We need a telescopic A-frame ladder, one you can climb from either side. It's for people with a small flat or a small car, and for decorators and fitters who now leave their big stepladder at home. Opened out, its top has to be at least 2.8 m off the floor, and it must also stand at lower heights. Put away, it should fit a space of 900 x 800 x 200 mm in a car boot and weigh no more than 22 kg, so that one person can carry it. Plan on 30,000 a year. It's a mid-priced product: good enough for daily trade use, but home buyers must still be able to afford it.

It carries a 150 kg person with tools, so take 1,500 N on any rung, and nothing may yield at one and a half times that. EN 131 applies, including its limit of 300 mm between rungs. It'll be used outdoors in rain, mud and brick dust. People must be able to see whether each section is locked. Unlocking is done with bare thumbs, at no more than 25 N each. Fingers are my big worry: a section that's let go must not drop. I'd like each one to take at least a second to come down.

We do our own assembly, sawing, drilling and milling, with a small press shop and a welding bay. Around us we have the usual suppliers: foundries and die casters, extruders and tube mills, plastic and rubber moulders, sheet metal and wire shops, platers and painters, a sewing firm, and the fastener catalogues.

The designer's answer:

**What the boot and the ceiling ask for**

If each side leans 14 degrees, a top at 2.8 m needs legs of 2.8 / cos 14° = 2.89 m, and they must pack into 900 mm. The loads are 1,500 N on any rung, 2,250 N as proof, and the force that pushes the feet apart on a slippery floor. The hazards are a half-closed lock and a falling section.

**One rung to a sliding tube**

Two rungs to a tube would halve the number of locks. But a rung fixed halfway up a sliding tube meets the collar below and stops the tube there. Each stage would then stay about 300 mm open, and four of them already take 1.2 m, which is over the 900 mm.

So each sliding tube carries one rung, at its top. A fixed rung sits low on the base tubes, and nine stages rise above the first latch rung: 11 rungs a side. Rungs are 295 mm apart when open and 30 mm when closed, so a stage travels 265 mm. The closed length is 515 + 9 × 30 + 17 = 802 mm; the open length is 3,187 mm, which stands 3.09 m high. Eight stages would stand 2.81 m high, and one more degree of lean would put that under the target. The ninth costs only 30 mm of closed length.

**Tubes that nest and still carry bending**

The tubes run from 69 mm down to 33 mm in steps of 4 mm, with 1.2 mm walls, so 0.8 mm a side is left between neighbours. The two narrowest are drawn 7075-T6 and the others 6061-T6, and they weigh about 8.5 kg in all. In steel with the same walls they would weigh nearly 25 kg, over the whole limit.

The worst bending is near rung 6, where the 41 mm tube enters its collar. A leaning leg takes 1,500 × sin 14° = 363 N across it. With the feet gripping and the climber in the middle of the rung, that gives 363 × 885 × 2,285 / 3,170 = 232 Nm, or 116 Nm a tube. Over 1,450 mm³ this is 80 MPa, and 120 MPa at proof load, against a yield of about 240 MPa. A boot beside one leg stands about 80 mm from its axis, and the legs are 403 mm apart, so 323 / 403 = 0.8 of the load goes there. At proof load that makes 0.8 × 232 × 1.5 = 278 Nm, or 192 MPa.

Open tubes overlap by 110 mm. An acetal plug in each inner tube's foot runs in the outer bore, and the nylon collar's lip guides the inner tube at the top, so the stages need no grease. A ring pressed 0.6 mm into each outer tube catches the plug's rim if someone holds the locks back and keeps pulling.

**Two locks for every moving stage**

An 8 mm steel pin slides in each latch collar's spigot, inside the rung. Its spring holds it against the next tube until a hole arrives, then drives it 4.2 mm in. A thumb slider on the rung's face moves with the pin. The spring bears on a steel cross pin, so the lock still works if the slider breaks off.

If the climber stands at one end, one pin may take nearly everything: 1,500 / 50 mm² = 30 MPa in shear. The hole's edge sees 1,500 / (8 × 1.2) = 156 MPa, and 234 MPa at proof load, so there is little reserve here. Each sliding tube has a flat pressed into its foot, so pins can go home past tubes that are still nested.

**Letting a stage down on air**

Free fall over 265 mm ends at √(2 × 9.81 × 0.265) = 2.3 m/s, which is no way to meet a finger. So each plug carries a rubber cup that makes the tube below an air cylinder with a 1.3 mm bleed hole. The lowest cylinder also leaks through its 2 mm drain; in the others, air leaves by the lock hole and past the cup's flat too until the last 60 mm. I estimate 2.5 s for the lowest stage, but only 0.7 s for the narrow top one. Closed rungs stay 3.4 mm apart, which spares no finger, so the slow closing has to.

**Holding the halves apart at every height**

A hinge stop alone is the simple answer. With 1,500 N on top and no friction at the feet, each half puts 750 N × 0.805 m = 604 Nm into two hinges, about 300 Nm each. At proof load, with a boot at a rung's end, one hinge gets 0.8 × 604 × 1.5 = 725 Nm. Even in 7075-T6 the top tube yields near 920 mm³ × 480 MPa = 440 Nm, so this fails. A rigid spreader suits one height only, because the lowest latch rungs are 0.2 m apart with the ladder closed and 1.4 m at full height.

I use a webbing strap between those rungs, set taut through a three-bar slide. At full height it carries 604 / 2.58 m = 234 N, and with every stage closed up to about 640 N. The hinges still stop the halves at 28 degrees. Each has two 6 mm steel leaves, whose tangs run down inside the top tubes to 125 mm below the rung's middle and end in nylon shoes. The pivots lie 40.5 mm from each leg's axis, just outside the 38.8 mm radius of the base collar, so the halves fold almost parallel.

With the strap taut I estimate 180 Nm a hinge at proof load. With a boot at a rung's end, the nearer hinge sees 0.8 × 2 × 180 = 288 Nm. In 6061-T6 the top tube would yield at 220 Nm, and the next one at 1,170 mm³ × 240 MPa = 281 Nm. Thicker tubes wouldn't nest, so these two are 7075-T6, where 288 Nm makes at most 313 MPa against about 480 MPa. In the leaf's neck, 28.5 mm high, it makes 288 Nm / 812 mm³ = 355 MPa, which is all that S355 has. So the leaves are 42CrMo4, tempered to yield at about 650 MPa. The pin through leaf and tube takes 288 Nm / 117 mm = 2,460 N and bends at about 370 MPa, too much for mild steel, so it is hardened to yield at about 640 MPa.

**Rungs and feet**

All rungs share one ribbed 6061-T6 extrusion, 40 × 26 mm with 1.4 mm walls. The longest sees 1,500 × 361 / 4 / 1,530 mm³ = 88 MPa, or 133 MPa at proof load. A 680 mm stabiliser of rectangular 6063-T6 tube passes through each pair of base tubes. It ends in EPDM feet, whose soles are a shallow V, so one side lies flat on the floor at the working lean.

**Making 30,000 a year**

There are four of each tube size in a ladder, 120,000 a year, so a mould for each size of plug, cup and collar pays. Collars, caps, sliders, grips and shoes are moulded in PA6-GF30, with draft, cored shoulders and side cores for the pin bores. A collar has a screw boss on both sides, so it serves left and right. Tubes are drawn, sawn, drilled on two square axes, brushed inside and anodised; ring, flat and bead are shallow enough to press. At full strength 7075 might crack there, so the tube mill cuts and presses its two sizes just after quenching, while they are soft, and then ages them to T6. Rungs are sawn from one profile, slotted where they have sliders, drilled and powder coated. Hinge leaves are stamped from soft steel, hardened and tempered, e-coated and reamed for their pin. Lock pins are cut from wire, cross-drilled and zinc plated.

Screws, bolts, nuts, washers, rivets, grooved pins, spring pins, shoulder screws, the strap slide and the hook-and-loop storage strap are bought.

**Building from the top down**

Collars get their spring, pin and cross pin, then go into the rungs, are screwed, and the sliders snap in. Each top tube goes over its hinge leaf and is pinned to its cap. Then each next rung goes on from below, followed by its larger tubes with the sliders held back, and the plugs are pressed in through the open feet. Base inserts, stabiliser, feet and grip close each half. Hinges and straps join the two.

**Check against the brief**

- *Height 2.8 m:* met, 3.09 m; lower heights by leaving stages closed.
- *Rung spacing 300 mm:* met, 295 mm wherever a stage is open.
- *Boot space 900 × 800 × 200 mm:* met, 802 × 692 × 170 mm over feet and bolt heads.
- *Mass 22 kg:* met, about 19.1 kg, which leaves 2.9 kg for the changes below.
- *1,500 N, no yield at 2,250 N:* missed with a slack strap on a slippery floor; otherwise to be tested. By calculation the top tube holds with the strap taut, near a rung's end too, where it takes 288 of its 440 Nm at proof load. The lock hole's edge, at 234 of about 240 MPa, is too close to call, and the 41 mm tube's 192 MPa counts on gripping feet; both have still to be worked out, the tube for a slippery floor with the strap taut. With a slack strap it depends on the feet's friction, so it misses on a slippery floor, and no label cures that: a spring reel that takes up the slack, and pays out only while its catch is held, must replace the slide. The proof test must also load a rung near its end, where one tube takes most of the bending.
- *Visible locks:* not shown. The slider moves 4.2 mm as its pin goes home, but nothing marks its two positions. The rung needs a coloured mark that the slider bares only when locked, and users must try it.
- *25 N a thumb:* missed under load. The spring asks 5 to 10 N, but with the whole stack resting on the lowest pins I expect 30 to 45 N unless the user eases it upward. The slider has a steep face for this. It must drive its pin through a 3:1 lever: 45 / 3 = 15 N, which leaves 10 N for the lever's own friction, for a thumb's travel of 3 × 4.2 = 12.6 mm. The force has still to be measured, on a muddy latch too.
- *One second to come down:* missed on my estimate by the top stage, and perhaps by other narrow ones. All but the lowest also fall fast until the last 60 mm; all stages need timing. The cylinders must hold their air all the way down, at lock hole and cup; how has to be worked out.
- *EN 131:* to be tested. One screw a spigot may fall short in the rung pull test; if it does, the collar's other boss must take a second.
- *Rain, mud and dust:* to be tested. Caps close the top, coatings protect the metal and the base tubes drain, two of the four completely only once they stand upright.
- *Mid price:* not costed; that takes suppliers' quotes, for the reel and the levers too, before release.

The reel's take-up and hold with wet, muddy webbing, the cups' life over the holes, and wear at the stop rings also need tests; until then, daily trade use isn't shown.

The model that follows still lacks these, and each holds up its release:

- slow closing from top to bottom
- a strap that can't be left slack
- thumb force within the limit
- a mark that shows each lock's state

design.py (build123d, millimetres) builds the pieces and their assembly, and ends with product, the parts list, where each made piece names the folder of its shop programs. Its other words: bodies: what moves as one, the first standing still; joins: how the copies of a body hold; joints: a tree, each at 0 in the pose drawn; holds_by: the pair that keeps a setting, or hand, or load; lifted: off the floor for this move; stops: copies that meet at the end of a range; followers: pushed along until they touch; springs: their two ends; order: each copy with the way it comes from, and how far; show: about six seconds of the product at work; set: formed after fitting; along: threaded on before the wire is fixed; slings: cloth or cord fast to two bodies; in_place: wound, tied or threaded where it sits; carries: the load of its use; yearly: how many are made in a year; spec: the ratings, loads, sizes and flows of such a product. Part 1 of 2:

FILE: design.py
"""Double-sided telescopic A-frame ladder, 2 x 11 rungs, 150 kg; collapsed and spread."""
import math

from build123d import *


# One half: x across, y toward the other half, z up the stiles from the soles
LEAN = 14
STILE_X = 201.5
STAGES = 9
FIXED_Z = 220
PITCH = 295  # rung to rung, extended
STACK = 30  # rung to rung, closed
TRAVEL = PITCH - STACK
DRAFT = 0.6
TIGHT = 0.03  # of a press fit, a side
UP = (Align.CENTER, Align.CENTER, Align.MIN)

# Tubes, cold drawn; number 0 is the base tube
BASE_D, TUBE_STEP = 69, 4
TUBE_WALL = 1.2
BASE_Z = 28
OVERLAP = 110
TUBE_L = PITCH + OVERLAP
TUBE_TOP = 11.5  # above the middle of its rung
BASE_L = FIXED_Z + PITCH + TUBE_TOP - BASE_Z
RING_DEPTH, RING_W, RING_RAMP = 0.6, 6, 0.8  # pull-out stop for the next tube's plug; ring, flat and bead are pressed into the loose tube
FLOAT = 1.5  # a locked stage can be lifted so far, so the pin has time to drop
RING_LATE = 1.5  # the pin ends the lift; the ring is met only with the sliders held back
REACH = TRAVEL + FLOAT + RING_LATE
PIN_HOLE_D, LOCK_HOLE_D, COLLAR_HOLE_D, PLUG_HOLE_D = 8.6, 9.5, 6, 8
FLAT_DEPTH, FLAT_L, FLAT_RAMP = 2.5, 75, 12  # lets a nested tube pass the pins below and keeps its wall airtight
BEAD_H, BEAD_W, BEAD_Z = 0.8, 8, -5  # carries the fixed rung; its top, from the rung's middle

# Plugs; each guides its tube and shuts its foot
PLUG_PLAY, PLUG_RIM, PLUG_FLOOR, PLUG_SKIRT, PLUG_WALL = 0.33, 3.5, 2, 18, 1.8
PLUG_BARB_Z, PLUG_BARB_D, PLUG_ARM_W, PLUG_SLIT, PLUG_SEAT = 12, 7.3, 10.5, 2, 4
PLUG_FALL = 0.15  # the rim's top falls outward, as draft for the mould's jaws
PLUG_GATE_Y = 6.5  # on the rim's flat, beside the lock pin's path, where nothing slides

# Air dampers: a rubber cup under each plug is a piston in the tube below, so a released stage sinks on air.
SEAL_T, SEAL_H, SEAL_LIP, SEAL_TIGHT = 1.5, 7, 1, 0.5
STUD_D, STUD_BARB, BLEED_D = 7, 0.8, 1.3
SEAL_LEAD, STUD_FLAT = 2, 1  # from stage 2 up the cup has a flat, whose lead-in rides over the lock pin below; a flat on the stud keys it

# Rungs; one chamber, so that the spigots fill it
RUNG_D, RUNG_H, RUNG_WALL, RUNG_R = 40, 26, 1.4, 1.8
TREADS, TREAD_PITCH, TREAD_W, TREAD_H = 7, 5, 2.4, 0.6
SCREW_X, SCREW_Y = 52, 13  # one screw a spigot, on the climbing side; x from the rung's end
SCREW_D, SCREW_L, SCREW_HEAD, SCREW_HOLE_D, PILOT_D = 3.5, 13, (6.6, 2.9), 3.8, 2.8  # 3.5 x 13 tapping screw

# Collars and caps
COLLAR_H, COLLAR_WALL, COLLAR_EDGE, COLLAR_PLAY, LIP_PLAY = 27, 4.3, 0.8, 0.1, 0.15
SEAT_RIBS, SEAT_RIB_W, SEAT_RIB_L = 4, 1.5, 18  # they grip the tube
SHOULDER, FIXED_SHOULDER, SHOULDER_W = 4.5, 11, 40.6  # from the tube to the rung's end
ANCHOR_D, ANCHOR_L, ANCHOR_HEAD, ANCHOR_LEAD, ANCHOR_HOLE_D = 8, 40, (14, 5.2), (0.2, 0.7), 8.1  # ISO 8746 grooved pin of caps and fixed collars
CAP_TOP = 17
CAP_RIBS, CAP_RIB_ANGLE, CAP_RIB_W, CAP_RIB_H = 9, 18, 4, 5
WALL, POCKET_WALL = 2.5, 2
PARTING = -3.75  # the spigot's web, under the pin
SPIGOT_L, SPIGOT_W, SPIGOT_H, SPIGOT_WALL = 56, RUNG_D - 2 * RUNG_WALL - 0.3, RUNG_H - 2 * RUNG_WALL - 0.3, 3
PAD_W, PAD_Z = 3.2, COLLAR_H / 2 - STACK  # a rim on the rung's side lands on the collar below and keeps closed rungs apart
BARB, BARB_W, BARB_H, BARB_R, BARB_Z = 0.7, 4, 1.7, 2.7, -4
ARM_W, ARM_BACK, ARM_GAP, ARM_ROOT = 4.8, 1.9, 1, 10  # the barb's arm

# Latch, with x from the rung's end and the pin resting on the inner tube
PIN_D, PIN_L, PIN_CHAMFER, BORE_D = 8, 62, 0.5, 8.3
PIN_TIP = -SHOULDER - TUBE_STEP / 2
LOCK, RELEASE = 4.2, 2.5  # strokes into the lock hole, and back clear of both tubes
PEG_X, PEG_D, PEG_PLAY, PEG_OUT = (18, 25), 4, 0.1, 6
PEG_SLIT, PEG_BARB, PEG_BARB_W = 1.5, 0.4, 1.6
CROSS_X, CROSS_D, CROSS_L = 30, 3, 12  # the spring bears on a steel cross pin, so the latch locks without its slider too
PIN_HOLES = [(PEG_X[0], PEG_D), (PEG_X[1], PEG_D), (CROSS_X, CROSS_D)]
SPRING_X, SEAT_X = CROSS_X + CROSS_D / 2, 46
SPRING_OD, SPRING_WIRE, SPRING_COILS, SPRING_FREE = 10.2, 0.8, 6, 26
STEM_W, STEM_X, SLOT_W = 4, (15, 28), 4.4
SLOT_X = (STEM_X[0] - 0.2 - LOCK, STEM_X[1] + 0.2 + RELEASE)

# Thumb sliders
SLIDER_X, SLIDER_L, SLIDER_W, SLIDER_H, SLIDER_WALL, SLIDER_PLAY = 9, 32, 15, 7, 2, 0.2
RAMP_L, RAMP_LOW, RAMP_HIGH, RAMP_RIBS = 15, 2.5, 4, 5  # a steep face for the thumb rises from the ramp's end

# Stabilisers and feet
BAR_L, BAR_W, BAR_H, BAR_WALL, BAR_R = 680, 25, 60, 1.5, 2
NOTCH_W, CHANNEL_W = BAR_W + 0.6, BAR_W + 0.15
BOLT_D, BOLT_L, BOLT_HOLE_D = 6, 80, 6.6  # M6, ISO 273 medium clearance
BOLT_HEAD, NUT_AF, NUT_H, LOCK_NUT_H = (10.5, 3.3), 10, 5.2, 7  # ISO 7380, ISO 4032, ISO 10511
RIVET_D, RIVET_HOLE_D, RIVET_GRIP, RIVET_Z = 4, 4.1, 3.9, 12  # ISO 15983 blind rivet
INSERT_R, INSERT_WALL, INSERT_RIB_X, INSERT_POCKET_X = BASE_D / 2 - TUBE_WALL + TIGHT, 2, 6.5, 24.5
INSERT_RIM, DRAIN_D, DRAIN_Y = 6, 2, 22  # the insert shuts the base tube but for a bleed hole, which also drains it
FOOT_L, FOOT_W, FOOT_H, FOOT_NECK, FOOT_R = 66, 56, 91, 16, 3
FOOT_END, FOOT_GRIP = 6, 0.975  # end wall, and the socket's size against the bar's
FOOT_WIDEST_Z, SOLE_W, SOLE_GROOVES, GROOVE_PITCH, GROOVE_D = 15, 46, 4, 5, 2
SCOOP_RIM, SCOOP_Z, SCOOP_ANGLE = 4, 46, 48
VENT_D, VENT_Y, VENT_Z = 3, 4, (38, 70)
CORE_D, CORE_Y, CORE_Z = 14, 10, 16

# Hinges: a steel leaf in each top tube; a screw in a curved slot stops them at the working spread, at any height
PIVOT_Y, STOP_R = 40.5, 31
LEAF_T, LEAF_GAP, LEAF_PLAY, LEAF_R = 6, 1.6, 0.3, 2.5
LEAF_TOP, LEAF_NECK, LEAF_LOW, LEAF_BACK, LEAF_NOSE = 14, -14.5, -45, 23.5, 58  # z from the top rung's middle, y from the stile's axis
TANG_W, TANG_TIP, TANG_L = 27, 20, 125
SHOE_H, SHOE_PLAY = 16, 0.1
TOP_NOTCH_W, TOP_NOTCH_L = LEAF_GAP + 2 * (LEAF_T + LEAF_PLAY), TUBE_TOP - LEAF_NECK + LEAF_R
PIVOT_D, PIVOT_HOLE_D, PIVOT_L, PIVOT_THREAD, PIVOT_HEAD = 8, 8.2, 14, 11, (13, 5.5)  # shoulder screw
FOLDED = 0.4  # each half's lean when the grips' bumpers meet; it keeps the stabiliser bolts apart
WASHER_T, WASHER_M6 = 1.6, (6.4, 12)  # ISO 7089
SHIM_T, SHIM = 1, (8.1, 14)  # DIN 988; between the leaves, it leaves them 1 of end play on the screw's shoulder

# Carry grips, with the origin under the lowest latch rung
GRIP_L, GRIP_DEPTH, GRIP_LIP, GRIP_R = 130, 13, 12, 7
GRIP_W = RUNG_D + 2 * WALL + 0.6
TAB_L, TAB_H = 42, 3
GRIP_RIVET_X, WELL, STRAP_BAR_W, STRAP_BAR_H, WINDOW_W = 56.5, 12, 11, 4.5, 26
WINDOW_R, BUMPER_L = 2, 30
STRAP_BAR_Z = GRIP_R - GRIP_DEPTH

# Straps
STRAP_T, SPREAD_W, STORAGE_W, STORAGE_X = 1.2, 38, 20, 35
LOOP_NECK, LOOP_TAIL, NECK_R, LEG_R = 30, 95, 20, 100
STRAP_GAP = STRAP_T / 2 + 0.03  # from a layer's middle to what it lies on
SLIDE_BAR, SLIDE_PITCH, SLIDE_Z = 5, 9, 45  # a three-bar slide, so far under the rear grip's bar, sets the spread strap taut at any height
SLIDE_Y = SLIDE_BAR / 2 + 2 * STRAP_GAP
HEM_L, HEM_R = 20, 2  # the tail's end is too thick to leave the slide; folded twice and sewn, drawn as one fold
STORAGE_Z, STORAGE_R, STORAGE_END = 252, 36, 0.45  # the outer end reaches so far up the loop
HANG = [(206, 363, 300), (0, 36, -25)]  # the spread strap's turns on its way down, as y, z, radius
SLACK = [(-152, 6, 5), (25, 81, 80)]  # its fold on the floor, which is used up at full height


def tube_r(k):
    return (BASE_D - k * TUBE_STEP) / 2


def tube_l(k):
    return TUBE_L if k else BASE_L


def rung_z(k):
    return FIXED_Z + PITCH + k * STACK


def rung_end(k):
    """Half the length of rung k; -1 is the fixed rung."""
    return STILE_X - (tube_r(0) + FIXED_SHOULDER if k < 0 else tube_r(k) + SHOULDER)


PIVOT_Z = rung_z(STAGES) + PARTING
PIVOT_AT = Vector(PIVOT_Y, PARTING)  # in a leaf
STOP_AT = PIVOT_AT + Vector(0, -STOP_R).rotate(Axis.Z, LEAN)
CAP_ANCHOR_X = 0.4 - tube_r(STAGES)  # the pins' tips, from the stile's axis: through the far wall of the top tube,
FIXED_ANCHOR_X = tube_r(0) - TUBE_WALL  # and flush with the base tube's bore, where the seal runs
FRONT = Pos(0, -(Rot(-LEAN, 0, 0) * Pos(0, PIVOT_Y, PIVOT_Z)).position.Y, 0) * Rot(-LEAN, 0, 0)
HALVES = [FRONT, Rot(0, 0, 180) * FRONT]
UNDER_RUNG = Pos(0, 0, rung_z(0) - RUNG_H / 2)


def slope(height):
    return abs(height) * math.tan(math.radians(DRAFT))


def block(x0, x1, width, z0, z1, y=0, taper=DRAFT, r=0, cut=0):
    """A moulded block that has its sizes at z0 and narrows toward z1, or widens if taper is negative."""
    with BuildPart() as part:
        with BuildSketch(Plane.XY.offset(z0)) as base, Locations(((x0 + x1) / 2, y)):
            Rectangle(x1 - x0, width)
            if r:
                fillet(base.vertices(), r)
            if cut:
                chamfer(base.vertices(), cut)
        extrude(amount=z1 - z0)
        draft(part.faces().sort_by(Axis.Z)[1:-1], Plane((0, 0, z0), z_dir=(0, 0, z1 - z0)), taper)
    return part.part


def parted(x0, x1, width, low, high, y=0, **shape):
    """A block drafted both ways from a collar's parting."""
    return [block(x0, x1, width, PARTING, z, y, **shape) for z in (low, high)]


def turned(*profile):
    with BuildPart() as part:
        with BuildSketch(Plane.XZ):
            Polygon(*profile, align=None)
        revolve(axis=Axis.Z)
    return part.part


def cross_hole(d, z, plane, both=False):
    """Cuts a hole at height z through the wall that the plane faces, or through both walls."""
    with Locations(plane * Pos(0, z, 0)):
        Cylinder(d / 2, 2 * BASE_D, align=(Align.CENTER, Align.CENTER, Align.CENTER if both else Align.MIN), mode=Mode.SUBTRACT)


def tube_holes(k):
    """Each hole's diameter and height, and the walls that it passes, in degrees from the rung's side."""
    pin_z = tube_l(k) - TUBE_TOP
    top = [(PIN_HOLE_D, pin_z, [0]), (COLLAR_HOLE_D, pin_z + BARB_Z, [90, 270])] if k < STAGES else [(ANCHOR_HOLE_D, pin_z, [0, 180])]
    if k:
        return [*top, (LOCK_HOLE_D, pin_z - PITCH - FLOAT / 2, [0]), (PLUG_HOLE_D, PLUG_BARB_Z, [90, 270])]
    return [*top, (ANCHOR_HOLE_D, pin_z - PITCH, [0]), (BOLT_HOLE_D, BAR_H / 2, [90, 270]), (RIVET_HOLE_D, RIVET_Z, [90, 270])]


def bead(r, z):
    """The outline of the base tube's bead, up to its top at z."""
    return [(r, z - BEAD_W), (r + BEAD_H, z - 3 * BEAD_H), (r + BEAD_H, z - BEAD_H), (r, z)]


def tube_skin(k, depth, formed):
    """All that lies inside the tube's outer face (depth 0), or inside its bore."""
    r, x = tube_r(k) - depth, tube_r(k) - depth - FLAT_DEPTH
    ring_z = STACK + REACH + tube_l(k) - TUBE_L - PLUG_FALL - RING_RAMP * PLUG_PLAY / RING_DEPTH
    forms = [] if k else bead(r, FIXED_Z + BEAD_Z - BASE_Z)
    if k < STAGES:
        forms += [(r, ring_z), (r - RING_DEPTH, ring_z + RING_RAMP), (r - RING_DEPTH, ring_z + RING_W / 2), (r, ring_z + RING_W)]
    with BuildPart() as skin:
        add(turned((0, 0), (r, 0), *(forms if formed else []), (r, tube_l(k)), (0, tube_l(k))))
        if k and formed:
            with BuildSketch(Plane.XZ):
                Polygon((x, 0), (x + 2 * FLAT_DEPTH, 0), (x + 2 * FLAT_DEPTH, FLAT_L + 2 * FLAT_RAMP), (x, FLAT_L), align=None)
            extrude(amount=r, both=True, mode=Mode.SUBTRACT)
    return skin.part


def make_tube(k, formed=True):
    with BuildPart() as tube:
        add(tube_skin(k, 0, formed))
        add(tube_skin(k, TUBE_WALL, formed), mode=Mode.SUBTRACT)
        for d, z, angles in tube_holes(k):
            for angle in angles:
                cross_hole(d, z, Plane.YZ.rotated((0, 0, angle)))
        if k == 0:
            with BuildSketch(Plane.YZ):
                RectangleRounded(NOTCH_W, 2 * BAR_H, BAR_R)
            extrude(amount=BASE_D, both=True, mode=Mode.SUBTRACT)
        if k == STAGES:
            with BuildSketch(Plane.XZ), Locations((0, TUBE_L)):
                RectangleRounded(TOP_NOTCH_W, 2 * TOP_NOTCH_L, BAR_R)
            extrude(amount=BASE_D, both=True, mode=Mode.SUBTRACT)
    return tube.part


def plug_room(k):
    """The plug's hollow, and the slits that make the barbs' arms."""
    r, floor = tube_r(k) - TUBE_WALL - PLUG_WALL, PLUG_FLOOR - PLUG_RIM
    with BuildPart() as room:
        add(turned((0, floor), (r, floor), (r + slope(PLUG_SKIRT - floor), PLUG_SKIRT), (0, PLUG_SKIRT)))
        add(block(r - FLAT_DEPTH, BASE_D, BASE_D, floor, PLUG_SKIRT), mode=Mode.SUBTRACT)
        with GridLocations(PLUG_ARM_W + PLUG_SLIT, 0, 2, 1):
            add(block(-PLUG_SLIT / 2, PLUG_SLIT / 2, 2 * (r + PLUG_WALL + 1), PLUG_SEAT, PLUG_SKIRT, taper=-DRAFT))
    return room.part


def plug_barbs(k):
    """Round, so that they bear on the whole edge of their holes; their arms cover the holes."""
    bore, z, half = tube_r(k) - TUBE_WALL, PLUG_BARB_Z, PLUG_BARB_D / 2
    with BuildPart() as pair:
        add(turned((bore - 1, z - half - 1), (bore + BARB, z - half - 1), (bore + BARB, z), (bore - 0.6, z + half + 0.3), (bore - 1, z + half + 0.3)))
        with Locations((0, 0, z)):
            Cylinder(half, 2 * BASE_D, rotation=(90, 0, 0), mode=Mode.INTERSECT)
    return pair.part


def make_plug(k):
    """Its skirt is pressed into the tube's sized foot; its rim runs in the tube below."""
    rim, skirt = tube_r(k - 1) - TUBE_WALL - PLUG_PLAY, tube_r(k) - TUBE_WALL + TIGHT
    with BuildPart() as plug:
        add(turned((STUD_D / 2, -PLUG_RIM), (rim - 0.5, -PLUG_RIM), (rim, 0.5 - PLUG_RIM), (rim, -PLUG_FALL), (skirt, 0), (skirt, PLUG_SKIRT - 1),
                   (skirt - 0.5, PLUG_SKIRT), (STUD_D / 2, PLUG_SKIRT)))
        add([block(tube_r(k) - FLAT_DEPTH, BASE_D, BASE_D, 0, -PLUG_RIM, taper=-DRAFT), plug_room(k)], mode=Mode.SUBTRACT)
        with Locations((skirt - FLAT_DEPTH + BASE_D / 2, 0, 0)):
            Box(BASE_D, BASE_D, PLUG_SKIRT, align=UP, mode=Mode.SUBTRACT)
        add(plug_barbs(k))
        if k > 1:
            with Locations((STUD_D / 2, 0, -PLUG_RIM)):
                Box(2 * STUD_FLAT, STUD_D, PLUG_FLOOR, align=UP)
    return plug.part


def seal_radii(k):
    """The heel clears the lock pins; the lip is drawn free."""
    return tube_r(k) - FLAT_DEPTH, tube_r(k - 1) - TUBE_WALL + SEAL_TIGHT


def seal_room(k):
    heel, lip = seal_radii(k)
    with BuildPart() as room:
        add(turned((0, -SEAL_H), (lip - SEAL_LIP, -SEAL_H), (heel - SEAL_LIP, -SEAL_T), (0, -SEAL_T)))
        if k > 1:
            add(block(heel - SEAL_LIP + 0.2, BASE_D, BASE_D, -SEAL_H, 0), mode=Mode.SUBTRACT)
    return room.part


def make_seal(k):
    """z from the plug's underside; the stud snaps through the plug's floor. The flat fits that of the tube below, and ends behind the pin's tip."""
    (heel, lip), bleed, head = seal_radii(k), BLEED_D / 2, PLUG_FLOOR + 2
    stud, key = [[(x, 0), (x, PLUG_FLOOR), (x + STUD_BARB, PLUG_FLOOR), (x + STUD_BARB, PLUG_FLOOR + 0.5), (x - 0.5, head)] for x in (STUD_D / 2, STUD_D / 2 - STUD_FLAT)]
    with BuildPart() as seal:
        add(turned((bleed, -SEAL_H), (lip - 0.2, -SEAL_H), (lip, 0.4 - SEAL_H), (heel, -SEAL_LIP), (heel, 0), *stud, (bleed, head)))
        add(seal_room(k), mode=Mode.SUBTRACT)
        if k > 1:
            with BuildSketch(Plane.XZ):
                Polygon((heel, -SEAL_H), (lip - FLAT_DEPTH, SEAL_LEAD - SEAL_H), (heel + 0.1, 0), *key, (BASE_D, head), (BASE_D, -SEAL_H), align=None)
            extrude(amount=lip, both=True, mode=Mode.SUBTRACT)
    return seal.part


def rung_section():
    with BuildSketch() as section:
        RectangleRounded(RUNG_D, RUNG_H, RUNG_R)
        RectangleRounded(RUNG_D - 2 * RUNG_WALL, RUNG_H - 2 * RUNG_WALL, RUNG_R - RUNG_WALL, mode=Mode.SUBTRACT)
        with Locations((0, RUNG_H / 2)), GridLocations(TREAD_PITCH, 0, TREADS, 1):
            Trapezoid(TREAD_W, TREAD_H, 45, align=(Align.CENTER, Align.MIN))
    return section.sketch


def screw_x(k):
    return STILE_X - tube_r(max(k, 0)) - SHOULDER - SCREW_X


def rung_holes(k):
    """Each hole's mouth, direction and diameter."""
    holes = [((s * screw_x(k), -SCREW_Y, -RUNG_H / 2), (0, 0, 1), SCREW_HOLE_D) for s in (-1, 1)]
    if k == 0:
        holes += [((s * GRIP_RIVET_X, 0, -RUNG_H / 2), (0, 0, 1), RIVET_HOLE_D) for s in (-1, 1)]
    return holes


def make_rung(k):
    end = rung_end(k)
    with BuildPart() as rung:
        with BuildSketch(Plane.YZ):
            add(rung_section())
        extrude(amount=end, both=True)
        if 0 <= k < STAGES:
            with BuildSketch(Plane.XZ.offset(RUNG_D / 2)), GridLocations(2 * end - sum(SLOT_X), 0, 2, 1):
                SlotOverall(SLOT_X[1] - SLOT_X[0], SLOT_W)
            extrude(amount=-2 * RUNG_WALL, mode=Mode.SUBTRACT)
        for at, along, d in rung_holes(k):
            with Locations(Plane(at, z_dir=along)):
                Cylinder(d / 2, 4 * RUNG_WALL, mode=Mode.SUBTRACT)
    return rung.part


def ribbed(seat, r, top):
    """A drafted seat with straight ribs, which grip the tube."""
    with BuildPart() as room:
        add(seat)
        with Locations((0, 0, top - SEAT_RIB_L)), PolarLocations(r - TIGHT + 1, SEAT_RIBS, 180 / SEAT_RIBS):
            Box(2, SEAT_RIB_W, SEAT_RIB_L, align=UP, mode=Mode.SUBTRACT)
    return room.part


def tube_seat(r, lip=None):
    """The room for the tube; with lip, it goes on through a lip that guides the next tube."""
    low = PAD_Z - 1
    end = [(lip, TUBE_TOP), (lip, -low), (0, -low)] if lip else [(0, TUBE_TOP)]
    return ribbed(turned((0, low), (r + COLLAR_PLAY + slope(TUBE_TOP - low), low), (r + COLLAR_PLAY, TUBE_TOP), *end), r, TUBE_TOP)

def fixed_seat():
    """The base tube passes through; the step at the bottom sits on its bead."""
    r, low, step = tube_r(0) + COLLAR_PLAY, -COLLAR_H / 2, slope(COLLAR_H / 2 - BEAD_Z) + COLLAR_PLAY
    return ribbed(turned((0, low), (r + BEAD_H + slope(low), low), (r + BEAD_H, BEAD_Z - BEAD_H - COLLAR_PLAY), (tube_r(0) + step, BEAD_Z - step), (r, -low), (0, -low)),
                  tube_r(0), -low)


def shoulder_pockets(r, face, top=COLLAR_H / 2):
    """Core out the shoulder from below, wherever it has room for a pocket as wide as its wall."""
    low, high, ring = PAD_Z, top - WALL, r + POCKET_WALL
    front, side = face - POCKET_WALL, SHOULDER_W / 2 - POCKET_WALL
    back, land = (math.sqrt(max(ring**2 - (edge - POCKET_WALL) ** 2, 0)) for edge in (side, front))
    with BuildPart() as pockets:
        add([block(back, front, side - land, low, high, s * (side + land) / 2) for s in (-1, 1)] if land else block(back, front, 2 * side, low, high))
        add(turned((0, low), (ring, low), (ring + slope(high - low), high), (0, high)), mode=Mode.SUBTRACT)
    return pockets.part

def collar_body(r, face, top=COLLAR_H / 2):
    """Ring, shoulder and the ribbed spigot that enters the rung; with a screw boss on each side, it serves left and right."""
    outer, low, x, high = r + COLLAR_WALL, -COLLAR_H / 2, r + SHOULDER, SPIGOT_H / 2
    boss = SPIGOT_W / 2 - SCREW_Y + 4
    with BuildPart() as body:
        add(turned((0, low), (outer - COLLAR_EDGE, low), (outer - slope(low - PARTING), low + COLLAR_EDGE), (outer, PARTING),
                   (outer - slope(top - PARTING), top - COLLAR_EDGE), (outer - COLLAR_EDGE, top), (0, top)))
        add(parted(0, face, SHOULDER_W, low, top))
        for s in (-1, 1):
            add(parted(face - 2, x + SPIGOT_L, SPIGOT_WALL, -high, high, s * (SPIGOT_W - SPIGOT_WALL) / 2))
            add(parted(x + SEAT_X + 1, x + SPIGOT_L, boss - 1, -high, PARTING + WALL / 2, s * (SPIGOT_W - boss) / 2))
        add(parted(x + SEAT_X, x + SEAT_X + SPIGOT_WALL, SPIGOT_W - 2, -high, high))
        with Locations((face - 1, 0, PARTING)):
            Box(x + SEAT_X + 2 - face, SPIGOT_W - 2, WALL, align=(Align.MIN, Align.CENTER, Align.CENTER))
        with Locations((x + SCREW_X, 0, 0)), GridLocations(0, 2 * SCREW_Y, 1, 2):
            Cylinder(PILOT_D / 2, SPIGOT_H, mode=Mode.SUBTRACT)
    return body.part


def latch_cores(r):
    """Side cores: the pin's bore, and the windows for the slider's stem and the cross pin in the spigot's walls."""
    x = r + SHOULDER
    with BuildPart() as cores:
        with BuildSketch(Plane.YZ.offset(r - 3)):
            Circle(BORE_D / 2)
        extrude(amount=SHOULDER + SPIGOT_L + 30)
        for s in (-1, 1):
            inner = SPIGOT_W / 2 - SPIGOT_WALL - 0.5
            add(block(x + SLOT_X[0] - 0.5, x + SPRING_X + 0.5, SLOT_W, inner, BASE_D, taper=-DRAFT).rotate(Axis.X, 90 * s))
    return cores.part


def latch_guide(r):
    """The pin's front bearing, and a saddle whose end keeps the spring in its window."""
    x, size = r + SHOULDER, BORE_D + 2 * WALL
    return [block(x - 1, x + SPRING_X - LOCK, size, PARTING + WALL / 2, -size / 2), block(x - 1, x + SLOT_X[0], size, PARTING + WALL / 2, size / 2)]


def anchor_boss(face, tip):
    """The anchor pin's head seats on its end."""
    size = ANCHOR_D + 2 * WALL
    return [block(face - 1, tip + ANCHOR_L + 0.2, size, PARTING + WALL / 2, z) for z in (-size / 2, size / 2)]


def anchor_core(r, tip):
    """Side core: the anchor pin's bore, and the way in for its head."""
    bore, head, seat, end = ANCHOR_D / 2, ANCHOR_HEAD[0] / 2 + 0.3, tip + ANCHOR_L, r + SPIGOT_L + 30
    return turned((0, r - 3), (bore, r - 3), (bore, seat), (head, seat), (head + slope(end - seat), end), (0, end)).rotate(Axis.Y, 90)


def spring_window(r):
    x = r + SHOULDER
    return parted(x + SPRING_X - LOCK - 0.2, x + SEAT_X, SPRING_OD + 1, -SPIGOT_H / 2, 0, taper=-DRAFT)


def barbs(r):
    """Domed on top, to bear on the edge of their round holes."""
    top, low = BARB_Z + BARB_R + 1, BARB_Z - BARB_H
    with BuildPart() as pair:
        with BuildSketch(Plane.YZ):
            Polygon((r + 1, top), (r - BARB, top), (r - BARB, BARB_Z + 1), (r + 0.4, low), (r + 1, low), align=None)
            mirror(about=Plane.YZ)
        extrude(amount=BARB_W / 2, both=True)
        with Locations((0, 0, BARB_Z)):
            Cylinder(BARB_R, 2 * BASE_D, rotation=(90, 0, 0), mode=Mode.INTERSECT)
    return pair.part


def barb_windows(r):
    """Windows through which the mould forms the barbs."""
    return [block(-ARM_W / 2 - 0.3, ARM_W / 2 + 0.3, 2.8, BARB_Z + BARB_H, CAP_TOP, s * (r - 1), -DRAFT) for s in (-1, 1)]


def arm_pockets(r):
    """Free the barbs' arms at the sides and behind, inside the collar's skin."""
    back, half = r + ARM_BACK + ARM_GAP, ARM_W / 2 + 1.2
    with BuildPart() as pockets:
        add(block(-half, half, 2 * BASE_D, ARM_ROOT, PAD_Z, taper=-DRAFT))
        add(turned((0, PAD_Z), (back + slope(ARM_ROOT - PAD_Z), PAD_Z), (back, ARM_ROOT), (0, ARM_ROOT)), mode=Mode.INTERSECT)
        add(block(-ARM_W / 2, ARM_W / 2, 2 * (r + ARM_BACK), ARM_ROOT, BARB_Z - BARB_H), mode=Mode.SUBTRACT)
    return pockets.part


def pad(r):
    top = -COLLAR_H / 2
    return turned((0, PAD_Z), (r + PAD_W - 0.2, PAD_Z), (r + PAD_W, top), (0, top)) & block(r / 3, BASE_D, 2 * BASE_D, top, PAD_Z, taper=5)


def make_collar(k):
    r = tube_r(k)
    face = r + SHOULDER
    with BuildPart() as collar:
        add([collar_body(r, face), *latch_guide(r), pad(r)])
        add([tube_seat(r, tube_r(k + 1) + LIP_PLAY), shoulder_pockets(r, face), *spring_window(r), latch_cores(r)], mode=Mode.SUBTRACT)
        add([arm_pockets(r), *barb_windows(r)], mode=Mode.SUBTRACT)
        add(barbs(r))
    return collar.part


def make_fixed_collar():
    r = tube_r(0)
    face = r + FIXED_SHOULDER
    with BuildPart() as collar:
        add([collar_body(r, face), *anchor_boss(face, FIXED_ANCHOR_X)])
        add([fixed_seat(), shoulder_pockets(r, face), anchor_core(r, FIXED_ANCHOR_X)], mode=Mode.SUBTRACT)
    return collar.part


def leaf_slot(side, more=0):
    """The left cap (side 1) has its leaf toward the rung, the right cap (side -1) away from it."""
    x, half = side * (LEAF_GAP + LEAF_T) / 2, LEAF_T / 2 + LEAF_PLAY + more
    return block(x - half, x + half, BASE_D, CAP_TOP - WALL, PAD_Z - 1, side * (BASE_D / 2 - TANG_W / 2 - LEAF_PLAY), -DRAFT)


def cap_hollows(side):
    """The smallest tube's seat, the hollow above it, the leaf's slot and the shoulder's pockets."""
    r = tube_r(STAGES)
    with BuildPart() as hollows:
        add(shoulder_pockets(r, r + SHOULDER, CAP_TOP))
        add(leaf_slot(side, POCKET_WALL), mode=Mode.SUBTRACT)
        add([tube_seat(r), leaf_slot(side)])
        with Locations((0, 0, TUBE_TOP)):
            Cone(r - TUBE_WALL + 0.3, r - TUBE_WALL + 0.2, CAP_TOP - WALL - TUBE_TOP, align=UP)
    return hollows.part


def make_cap(side):
    """One anchor pin passes cap, tube and leaf."""
    r = tube_r(STAGES)
    face, outer = r + SHOULDER, r + COLLAR_WALL
    with BuildPart() as cap:
        add([collar_body(r, face, CAP_TOP), *anchor_boss(face, CAP_ANCHOR_X), pad(r)])
        with PolarLocations(0, CAP_RIBS, 180 - CAP_RIB_ANGLE * (CAP_RIBS - 1 - side) / 2, CAP_RIB_ANGLE * CAP_RIBS):
            add(parted(outer - 2, outer + CAP_RIB_H, CAP_RIB_W, COLLAR_EDGE - COLLAR_H / 2, CAP_TOP - 2, taper=1, cut=1))
        add([cap_hollows(side), anchor_core(r, CAP_ANCHOR_X)], mode=Mode.SUBTRACT)
    return cap.part


def make_leaf(slotted):
    """Lies flat: x toward the other half, y up the stile. The tang fills the top tube; the head hangs beside the collars."""
    wide, tip, straight = TANG_W / 2, TANG_TIP / 2, SHOE_H - TANG_L
    with BuildPart() as leaf:
        with BuildSketch() as blank:
            Polygon((-wide, LEAF_TOP), (-wide, LEAF_LOW), (-tip, straight), (-tip, -TANG_L), (tip, -TANG_L), (tip, straight), (wide, LEAF_LOW), (wide, LEAF_NECK),
                    (LEAF_BACK, LEAF_NECK), (LEAF_BACK, LEAF_LOW), (LEAF_NOSE, LEAF_LOW), (LEAF_NOSE, STOP_AT.Y / 2), (PIVOT_Y + 9, LEAF_TOP / 2), (LEAF_BACK, LEAF_TOP), align=None)
            fillet(blank.vertices(), LEAF_R)
            Circle(ANCHOR_D / 2, mode=Mode.SUBTRACT)
            with Locations(PIVOT_AT):
                Circle(PIVOT_HOLE_D / 2, mode=Mode.SUBTRACT)
            if slotted:
                play = math.degrees((PIVOT_HOLE_D - PIVOT_D) / 2 / STOP_R)
                SlotArc(Edge.make_circle(STOP_R, Plane(PIVOT_AT), 270 - LEAN, 270 + LEAN - play), PIVOT_HOLE_D, mode=Mode.SUBTRACT)
            else:
                with Locations(STOP_AT):
                    Circle(PIVOT_HOLE_D / 2, mode=Mode.SUBTRACT)
        extrude(amount=LEAF_T)
    return leaf.part


def shoe_room():
    """The socket for the tang's tip, with a pocket on each side."""
    r, x = tube_r(STAGES) - TUBE_WALL - WALL, (LEAF_GAP + LEAF_T) / 2
    with BuildPart() as room:
        Cone(r - slope(SHOE_H), r, SHOE_H, align=UP)
        add(block(x - LEAF_T / 2 - WALL, x + LEAF_T / 2 + WALL, BASE_D, 0, SHOE_H), mode=Mode.SUBTRACT)
        add(block(x - LEAF_T / 2 + 2 * TIGHT, x + LEAF_T / 2 - 2 * TIGHT, TANG_TIP, 0, SHOE_H, taper=-DRAFT))
    return room.part


def make_shoe():
    """Spreads the tang's load over the tube's thin wall."""
    r = tube_r(STAGES) - TUBE_WALL - SHOE_PLAY
    with BuildPart() as shoe:
        add(turned((0, -WALL), (r - slope(SHOE_H + WALL), -WALL), (r, SHOE_H), (0, SHOE_H)))
        add(shoe_room(), mode=Mode.SUBTRACT)
    return shoe.part


def make_pin():
    r = PIN_D / 2
    with BuildPart() as pin:
        add(turned((0, 0), (r - PIN_CHAMFER, 0), (r, PIN_CHAMFER), (r, PIN_L - PIN_CHAMFER), (r - PIN_CHAMFER, PIN_L), (0, PIN_L)))
        for x, d in PIN_HOLES:
            cross_hole(d, x - PIN_TIP, Plane.YZ, both=True)
    return pin.part


def make_spring():
    with BuildPart() as spring:
        with BuildSketch():
            Circle(SPRING_OD / 2)
            Circle(SPRING_OD / 2 - SPRING_WIRE, mode=Mode.SUBTRACT)
        extrude(amount=SEAT_X - SPRING_X)
    return spring.part


def slider_hollow():
    """Cores out the thumb pad from behind, beyond its ramp."""
    return block(SLIDER_X + RAMP_L + 1.5, SLIDER_X + SLIDER_L - SLIDER_WALL - 1.5, SLIDER_W - 2 * SLIDER_WALL - 1, 0, SLIDER_H - SLIDER_WALL, taper=2)


def peg(split):
    """With the origin on the pin's axis. The split peg snaps behind the pin; the solid one drives it."""
    r, tip, catch = PEG_D / 2 - PEG_PLAY, PEG_D / 2 + PEG_BARB, -PIN_D / 2 - SLIDER_PLAY
    with BuildPart() as part:
        Cylinder(r, 2 * PEG_OUT)
        chamfer(part.edges().sort_by(Axis.Z)[0], 0.3)
        if split:
            with BuildSketch(Plane.XZ):
                Polygon((0, catch), (tip, catch), (tip, catch - 0.4), (r - 0.6, -PEG_OUT), (0, -PEG_OUT), align=None)
                mirror(about=Plane.YZ)
            extrude(amount=PEG_BARB_W / 2, both=True)
            Box(PEG_SLIT, PEG_D, 2 * PEG_OUT, mode=Mode.SUBTRACT)
    return part.part


def make_slider():
    """x from the rung's end, z out of the rung's face."""
    x0, x1, pin = SLIDER_X, SLIDER_X + SLIDER_L, -RUNG_D / 2 - SLIDER_PLAY
    run, rise = RAMP_L / RAMP_RIBS, (RAMP_HIGH - RAMP_LOW) / RAMP_RIBS
    steps = [(x0 + i * run + dx, RAMP_LOW + i * rise + dz) for i in range(RAMP_RIBS) for dx, dz in ((0, 0), (run - 1.6, 0), (run - 1, rise + 0.4), (run - 0.4, rise + 0.4))]
    with BuildPart() as slider:
        add(block(x0, x1, SLIDER_W, 0, SLIDER_H + 1, taper=4, r=2.5))
        add(slider_hollow(), mode=Mode.SUBTRACT)
        add(block(*STEM_X, STEM_W, SLIDER_H - 1, pin + PEG_OUT, cut=1.2))
        with BuildSketch(Plane.XZ):
            Polygon((x0, pin), (x1, pin), (x1, SLIDER_H - 2.5), (x1 - 2.5, SLIDER_H - 0.5), (x0 + RAMP_L + 0.5, SLIDER_H), *reversed(steps), align=None)
        extrude(amount=SLIDER_W, both=True, mode=Mode.INTERSECT)
        add([Pos(x, 0, pin) * peg(split=x == PEG_X[0]) for x in PEG_X])
    return slider.part


def make_bar():
    with BuildPart() as bar:
        with BuildSketch(Plane.YZ):
            RectangleRounded(BAR_W, BAR_H, BAR_R)
            RectangleRounded(BAR_W - 2 * BAR_WALL, BAR_H - 2 * BAR_WALL, BAR_R - BAR_WALL, mode=Mode.SUBTRACT)
        extrude(amount=BAR_L / 2, both=True)
        with BuildSketch(Plane.XZ), GridLocations(2 * STILE_X, 0, 2, 1):
            Circle(BOLT_HOLE_D / 2)
        extrude(amount=BAR_W, both=True, mode=Mode.SUBTRACT)
    return bar.part


def insert_room():
    """The channel for the bar, and three pockets in each cheek; the bolt draws the cheeks onto the bar by the ribs between them."""
    r = INSERT_R - INSERT_WALL
    with BuildPart() as room:
        Cone(r, r - slope(BAR_H), BAR_H, align=UP)
        add(block(-INSERT_POCKET_X, INSERT_POCKET_X, BASE_D - 2 * RIVET_GRIP + 2 * slope(RIVET_Z), 0, BAR_H), mode=Mode.INTERSECT)  # flats for the rivets
        add(block(-BASE_D, BASE_D, CHANNEL_W + 2 * WALL + 2 * slope(BAR_H), BAR_H, 0), mode=Mode.SUBTRACT)
        add([block(x - WALL / 2 - slope(BAR_H), x + WALL / 2 + slope(BAR_H), BASE_D, BAR_H, 0) for x in (-INSERT_RIB_X, INSERT_RIB_X)], mode=Mode.SUBTRACT)
        add(block(-BASE_D, BASE_D, CHANNEL_W, BAR_H, 0, taper=-DRAFT))
        with Locations((0, DRAIN_Y, BAR_H)):
            Cylinder(DRAIN_D / 2, WALL, align=UP)
    return room.part


def make_insert(drilled=True):
    r, lid, top = INSERT_R, BAR_H + WALL, BAR_H + WALL + INSERT_RIM
    with BuildPart() as insert:
        add(turned((0, 0), (r, 0), (r, top - 1), (r - 0.5, top), (r - INSERT_WALL + slope(INSERT_RIM), top), (r - INSERT_WALL, lid), (0, lid)))
        add(insert_room(), mode=Mode.SUBTRACT)
        if drilled:
            cross_hole(BOLT_HOLE_D, BAR_H / 2, Plane.XZ, both=True)
            with Locations((0, -r, RIVET_Z), (0, r, RIVET_Z)):
                Cylinder(RIVET_HOLE_D / 2, 4 * WALL, rotation=(90, 0, 0), mode=Mode.SUBTRACT)
    return insert.part


def foot_cores():
    """The socket for the bar, its air vents and the hollows under it."""
    with BuildPart() as cores:
        with BuildSketch(Plane.YZ):
            with Locations((0, BASE_Z + BAR_H / 2)):
                RectangleRounded(BAR_W * FOOT_GRIP, BAR_H * FOOT_GRIP, BAR_R)
            with Locations((-CORE_Y, CORE_Z), (CORE_Y, CORE_Z)):
                Circle(CORE_D / 2)
        extrude(amount=FOOT_L)
        with BuildSketch(Plane.YZ), Locations(*[(s * VENT_Y, z) for s in (-1, 1) for z in VENT_Z]):
            Circle(VENT_D / 2)
        extrude(amount=-FOOT_END)
    return cores.part


def foot_scoops():
    """A faceted recess in each flared side."""
    half, wide = FOOT_L / 2 - SCOOP_RIM, FOOT_W / 2 + 0.5
    flank = Plane((FOOT_L / 2 - FOOT_END, wide, FOOT_WIDEST_Z), (1, 0, 0), (0, FOOT_WIDEST_Z - FOOT_H, FOOT_NECK - FOOT_W / 2))
    with BuildPart() as scoops:
        with BuildSketch(Plane.YZ.offset(-FOOT_END)):
            Polygon((FOOT_NECK - 0.5, FOOT_H - SCOOP_RIM), (FOOT_NECK - 0.5, SCOOP_Z), (wide, FOOT_WIDEST_Z + SCOOP_RIM), (wide, FOOT_H - SCOOP_RIM), align=None)
        extrude(amount=FOOT_L)
        add(flank * block(-half, half, 3 * FOOT_H, 0, FOOT_W / 4, taper=SCOOP_ANGLE), mode=Mode.INTERSECT)
        mirror(about=Plane.XZ)
    return scoops.part


def make_foot():
    """x from the bar's end. The sole is a shallow V, so that one side lies flat on the floor."""
    rise = math.tan(math.radians(LEAN))
    with BuildPart() as foot:
        with BuildSketch(Plane.YZ.offset(-FOOT_END)) as side:
            Polygon((0, 0), (SOLE_W / 2, SOLE_W / 2 * rise), (FOOT_W / 2, FOOT_WIDEST_Z), (FOOT_NECK, FOOT_H), (0, FOOT_H), align=None)
            mirror(about=Plane.YZ)
            fillet(side.vertices().filter_by(lambda v: abs(v.X) > 1), FOOT_R)
        extrude(amount=FOOT_L)
        fillet(foot.edges().filter_by(Plane.YZ), 1)
        with BuildSketch(Plane.YZ.offset(-FOOT_END)):
            with Locations(*[(s * i * GROOVE_PITCH, i * GROOVE_PITCH * rise) for s in (-1, 1) for i in range(1, SOLE_GROOVES + 1)]):
                Circle(GROOVE_D / 2)
        extrude(amount=FOOT_L, mode=Mode.SUBTRACT)
        add([foot_scoops(), foot_cores()], mode=Mode.SUBTRACT)
    return foot.part


def grip_bays():
    """From and to along x: one bay for the spread strap, and one on each side for the storage strap."""
    middle, far = SPREAD_W / 2 + 1, GRIP_RIVET_X - WELL / 2 - WALL
    return [(-middle, middle), (middle + WALL, far), (-far, -middle - WALL)]


def grip_openings():
    """Strap windows and rivet wells, open from below."""
    windows = [block(a, b, WINDOW_W, STRAP_BAR_Z, -GRIP_DEPTH - 1, taper=-DRAFT) for a, b in grip_bays()]
    wells = [block(x - WELL / 2, x + WELL / 2, WELL, -WALL, -GRIP_DEPTH - 1, taper=-DRAFT, r=3) for x in (-GRIP_RIVET_X, GRIP_RIVET_X)]
    return windows + wells


def grip_room():
    inner, floor = GRIP_W - 2 * WALL, WALL - GRIP_DEPTH
    beside, end = WELL / 2 + WALL, GRIP_L / 2 - WALL
    with BuildPart() as room:
        add([block(a - slope(STRAP_BAR_Z), b + slope(STRAP_BAR_Z), inner, 0, floor) for a, b in grip_bays()])
        with PolarLocations(0, 2):
            add([block(GRIP_RIVET_X - WELL, end, inner / 2 - beside, 0, floor, s * (inner / 2 + beside) / 2) for s in (-1, 1)])
        with BuildSketch(Plane.YZ), Locations((0, floor)):
            RectangleRounded(inner, GRIP_L, GRIP_R - WALL, align=(Align.CENTER, Align.MIN))
        extrude(amount=GRIP_L, both=True, mode=Mode.INTERSECT)
    return room.part


def bumper(inset=0):
    """The box on the grip's inner side that meets the other grip when the ladder is folded; with an inset, its hollow."""
    near, far = GRIP_W / 2 - 1, PIVOT_Y + (PIVOT_Z - UNDER_RUNG.position.Z - STRAP_BAR_Z) * math.tan(math.radians(FOLDED))
    near += inset / 2
    return block(inset - BUMPER_L / 2, BUMPER_L / 2 - inset, far - inset - near, STRAP_BAR_Z + inset, GRIP_LIP, (far - inset + near) / 2, -DRAFT if inset else DRAFT)

def make_grip():
    with BuildPart() as grip:
        add([block(-GRIP_L / 2, GRIP_L / 2, GRIP_W, STRAP_BAR_Z, z, r=2) for z in (-GRIP_DEPTH, GRIP_LIP + TAB_H)])
        with BuildSketch(Plane.YZ), Locations((0, -GRIP_DEPTH)):
            RectangleRounded(GRIP_W + 0.1, GRIP_L, GRIP_R, align=(Align.CENTER, Align.MIN))
        extrude(amount=GRIP_L, both=True, mode=Mode.INTERSECT)
        add(block(-GRIP_L, GRIP_L, GRIP_W - 2 * WALL, 0, RUNG_H, taper=-DRAFT), mode=Mode.SUBTRACT)
        add([block(x, x + GRIP_L, 2 * GRIP_W, GRIP_LIP, RUNG_H, taper=-20) for x in (TAB_L / 2, -TAB_L / 2 - GRIP_L)], mode=Mode.SUBTRACT)
        add(bumper())
        add([grip_room(), *grip_openings(), bumper(WALL)], mode=Mode.SUBTRACT)
        fillet(grip.edges().group_by(Axis.Z)[0].filter_by(Axis.X).filter_by(lambda e: abs(abs(e.center().Y) - WINDOW_W / 2) < 1), WINDOW_R)
        with BuildSketch(Plane.YZ), Locations((0, STRAP_BAR_Z)):
            SlotOverall(STRAP_BAR_W, STRAP_BAR_H)
        extrude(amount=GRIP_RIVET_X - WELL / 2 - 1, both=True)
        with GridLocations(2 * GRIP_RIVET_X, 0, 2, 1):
            Cylinder(RIVET_HOLE_D / 2, 2 * WALL + 2, mode=Mode.SUBTRACT)
    return grip.part


def runs(turns):
    """The straight runs of a strap that passes round turns (y, z, radius; positive to the left)."""
    lines = []
    for (y0, z0, r0), (y1, z1, r1) in zip(turns, turns[1:]):
        a = math.atan2(z1 - z0, y1 - y0) - math.asin((r1 - r0) / math.hypot(y1 - y0, z1 - z0))
        lines.append([Vector(y + r * math.sin(a), z - r * math.cos(a)) for y, z, r in ((y0, z0, r0), (y1, z1, r1))])
    return lines


def strap(turns, width):
    lines = runs(turns)
    with BuildPart() as band:
        with BuildSketch(Plane.YZ):
            with BuildLine():
                for a, b in lines:
                    Line(a, b)
                for (a, b), (c, _) in zip(lines, lines[1:]):
                    TangentArc(b, c, tangent=b - a)
            trace(line_width=STRAP_T)
        extrude(amount=width / 2, both=True)
    return band.part

def end_loop(y, z):
    """From the sewn tail, over the grip's bar and down again."""
    return [(y + STRAP_GAP, z - LOOP_TAIL, 0), (y + STRAP_GAP + NECK_R, z - LOOP_NECK, -NECK_R), (y, z, STRAP_BAR_W / 2 + STRAP_GAP),
            (y - STRAP_GAP - NECK_R, z - LOOP_NECK, -NECK_R), (y - STRAP_GAP + LEG_R, z - LOOP_TAIL - 5, LEG_R)]


def slide_loop(y, z):
    """From the hemmed tail, through the slide, over the grip's bar and through the slide again, where the loaded layer clamps the tail."""
    (tail_y, tail_z, _), *loop, leg = end_loop(y, z)
    near, far = SLIDE_BAR / 2 + STRAP_GAP, SLIDE_BAR / 2 + 3 * STRAP_GAP
    low, middle, high = [(y - SLIDE_Y, z - SLIDE_Z + i * SLIDE_PITCH) for i in (-1, 0, 1)]
    return [(tail_y + 2 * HEM_R, tail_z + HEM_L, 0), (tail_y + HEM_R, tail_z, -HEM_R), (*low, far), (*middle, -near), (*high, far),
            *loop, (*high, -near), (*middle, far), (*low, -near), leg]


BAR_AT = (FRONT * UNDER_RUNG * Pos(0, 0, STRAP_BAR_Z)).position
SPREAD_TURNS = [*end_loop(BAR_AT.Y, BAR_AT.Z), *HANG, *SLACK, *[(-y, z, r) for y, z, r in reversed(slide_loop(BAR_AT.Y, BAR_AT.Z))]]


def make_spread_strap():
    return strap(SPREAD_TURNS, SPREAD_W)


def make_strap_slide():
    half = (SPREAD_W + 1) / 2
    with BuildPart() as slide:
        with BuildSketch(Plane.YZ), GridLocations(0, SLIDE_PITCH, 1, 3):
            Circle(SLIDE_BAR / 2)
        extrude(amount=half)
        with BuildSketch(Plane.YZ.offset(half)):
            SlotCenterToCenter(2 * SLIDE_PITCH, SLIDE_BAR, rotation=90)
        extrude(amount=SLIDE_BAR)
        mirror(about=Plane.YZ)
    return slide.part


def make_storage_strap():
    """Long enough to go round both folded halves; it hangs as a double loop through the rear grip, with its hooks closed."""
    bar, lap = (-BAR_AT.Y, BAR_AT.Z, STRAP_BAR_W / 2 + STRAP_T / 2), STRAP_T + 0.05
    inner, outer = [(bar[0], STORAGE_Z, r) for r in (STORAGE_R - lap, STORAGE_R)]
    (a, b), = runs([(*bar[:2], bar[2] - lap), inner])
    (c, d), = runs([outer, (*bar[:2], bar[2] + lap)])
    start, end = a + (b - a) * 0.2, c + (d - c) * STORAGE_END
    return strap([(start.X, start.Y, 0), inner, bar, outer, (end.X, end.Y, 0)], STORAGE_W)


def make_screw():
    head_d, head_h = SCREW_HEAD
    with BuildPart() as screw:
        add(turned((0, -SCREW_L), (0.1 * SCREW_D, -SCREW_L), (SCREW_D / 2, 0.8 * SCREW_D - SCREW_L), (SCREW_D / 2, 0), (head_d / 2, 0),
                   (head_d / 2, head_h / 2), (head_d / 3, head_h), (0, head_h)))
        with BuildSketch(Plane.XY.offset(head_h)):
            Rectangle(SCREW_D, SCREW_D / 4)
            Rectangle(SCREW_D / 4, SCREW_D)
        extrude(amount=-0.6 * head_h, mode=Mode.SUBTRACT)
    return screw.part


def threaded(d, length):
    return turned((0, 0), (0, -length), (0.4 * d, -length), (d / 2, 0.1 * d - length), (d / 2, 0))


def make_bolt():
    head_d, head_h = BOLT_HEAD
    with BuildPart() as bolt:
        Cylinder(head_d / 2, head_h, align=UP)
        fillet(bolt.edges().sort_by(Axis.Z)[-1], 0.8 * head_h)
        add(threaded(BOLT_D, BOLT_L))
        with BuildSketch(Plane.XY.offset(head_h)):
            RegularPolygon(BOLT_D / 3, 6, major_radius=False)
        extrude(amount=-0.6 * head_h, mode=Mode.SUBTRACT)
    return bolt.part


def make_pivot():
    head_d, head_h = PIVOT_HEAD
    with BuildPart() as screw:
        add(turned((0, -PIVOT_L), (PIVOT_D / 2, -PIVOT_L), (PIVOT_D / 2, 0), (head_d / 2, 0), (head_d / 2, head_h), (0, head_h)))
        add(threaded(BOLT_D, PIVOT_L + PIVOT_THREAD))
        with BuildSketch(Plane.XY.offset(head_h)):
            RegularPolygon(BOLT_D / 3, 6, major_radius=False)
        extrude(amount=-0.6 * head_h, mode=Mode.SUBTRACT)
    return screw.part


def make_nut(locking=False):
    bore, flat = BOLT_D / 2, NUT_AF / 2
    with BuildPart() as nut:
        with BuildSketch():
            RegularPolygon(flat, 6, major_radius=False)
            Circle(bore, mode=Mode.SUBTRACT)
        extrude(amount=NUT_H)
        if locking:
            add(turned((bore, NUT_H), (flat - 0.3, NUT_H), (flat - 1, LOCK_NUT_H), (bore, LOCK_NUT_H)))
    return nut.part


def make_washer(bore, outside, thickness):
    return turned((bore / 2, 0), (outside / 2, 0), (outside / 2, thickness), (bore / 2, thickness))


def make_rivet():
    r = RIVET_D / 2
    return turned((1, 1.3), (2.5, 1.1), (2 * r, 0.3), (2 * r, 0), (r, 0), (r, -RIVET_GRIP), (1.4 * r, -RIVET_GRIP), (1.4 * r, -RIVET_GRIP - 1.5), (r, -RIVET_GRIP - 3), (1, -RIVET_GRIP - 3))


def make_cross_pin():
    """ISO 8752: 3.3 to 3.5 when free; drawn closed in its hole, without the slit"""
    r, half = CROSS_D / 2 + 0.02, CROSS_L / 2
    return turned((0.6 * r, -half), (r, -half), (r, half), (0.6 * r, half))


def make_anchor():
    """z from its tip; drawn without the three grooves, whose ridges make it tight"""
    r, (head_d, head_h), (lead, lead_l) = ANCHOR_D / 2 + 0.02, ANCHOR_HEAD, ANCHOR_LEAD
    with BuildPart() as pin:
        add(turned((0, 0), (r - lead, 0), (r, lead_l), (r, ANCHOR_L), (head_d / 2, ANCHOR_L), (head_d / 2, ANCHOR_L + head_h), (0, ANCHOR_L + head_h)))
        fillet(pin.edges().sort_by(Axis.Z)[-1], 0.9 * head_h)
    return pin.part


# Places. Corners: front left, front right, rear right, rear left; each has x toward the rung
CORNERS = [(half, s) for half in HALVES for s in (-1, 1)]
ALONG_X = Rot(0, 90, 0) * Rot(0, 0, 90)
LATCHES = [(tube_r(k) + SHOULDER, rung_z(k)) for k in range(STAGES)]
ANCHORS = [(CAP_ANCHOR_X, rung_z(STAGES)), (FIXED_ANCHOR_X, FIXED_Z)]


def corners(z, x=0):
    return [half * Pos(s * STILE_X, 0, z) * Rot(0, 0, 90 + 90 * s) * Pos(x, 0, 0) for half, s in CORNERS]


def on_stiles(piece, z):
    return [place * piece for place in corners(z)]


def on_halves(piece, z):
    return [half * Pos(0, 0, z) * piece for half in HALVES]


def tube_z(k):
    return rung_z(k) + TUBE_TOP - TUBE_L


if __name__ == "__main__":
    pin, spring, slider, rivet, foot = make_pin(), make_spring(), make_slider(), make_rivet(), make_foot()
    screw, bolt, pivot, anchor, shoe = make_screw(), make_bolt(), make_pivot(), make_anchor(), make_shoe()
    nut, lock_nut, cross_pin = make_nut(), make_nut(locking=True), make_cross_pin()
    washer, spacer = make_washer(*WASHER_M6, WASHER_T), make_washer(*SHIM, SHIM_T)
    left_cap, right_cap, plain_leaf, slotted_leaf = make_cap(1), make_cap(-1), make_leaf(False), make_leaf(True)
    tops = corners(rung_z(STAGES))
    leaves = [half * Pos(s * STILE_X + LEAF_GAP / 2, 0, rung_z(STAGES)) * ALONG_X for half, s in CORNERS]
    hinges = [place * Pos(at) for place in leaves[::2] for at in (PIVOT_AT, STOP_AT)]
    bolts = [half * Pos(s * STILE_X, 0, BASE_Z + BAR_H / 2) for half, s in CORNERS]
    assembly = Compound(children=[
        *on_stiles(make_tube(0), BASE_Z),  # Base tube
        *on_stiles(make_tube(1), tube_z(1)),  # Tube 1
        *on_stiles(make_tube(2), tube_z(2)),  # Tube 2
        *on_stiles(make_tube(3), tube_z(3)),  # Tube 3
        *on_stiles(make_tube(4), tube_z(4)),  # Tube 4
        *on_stiles(make_tube(5), tube_z(5)),  # Tube 5
        *on_stiles(make_tube(6), tube_z(6)),  # Tube 6
        *on_stiles(make_tube(7), tube_z(7)),  # Tube 7
        *on_stiles(make_tube(8), tube_z(8)),  # Tube 8
        *on_stiles(make_tube(9), tube_z(9)),  # Tube 9
        *on_stiles(make_plug(1), tube_z(1)),  # Plug 1
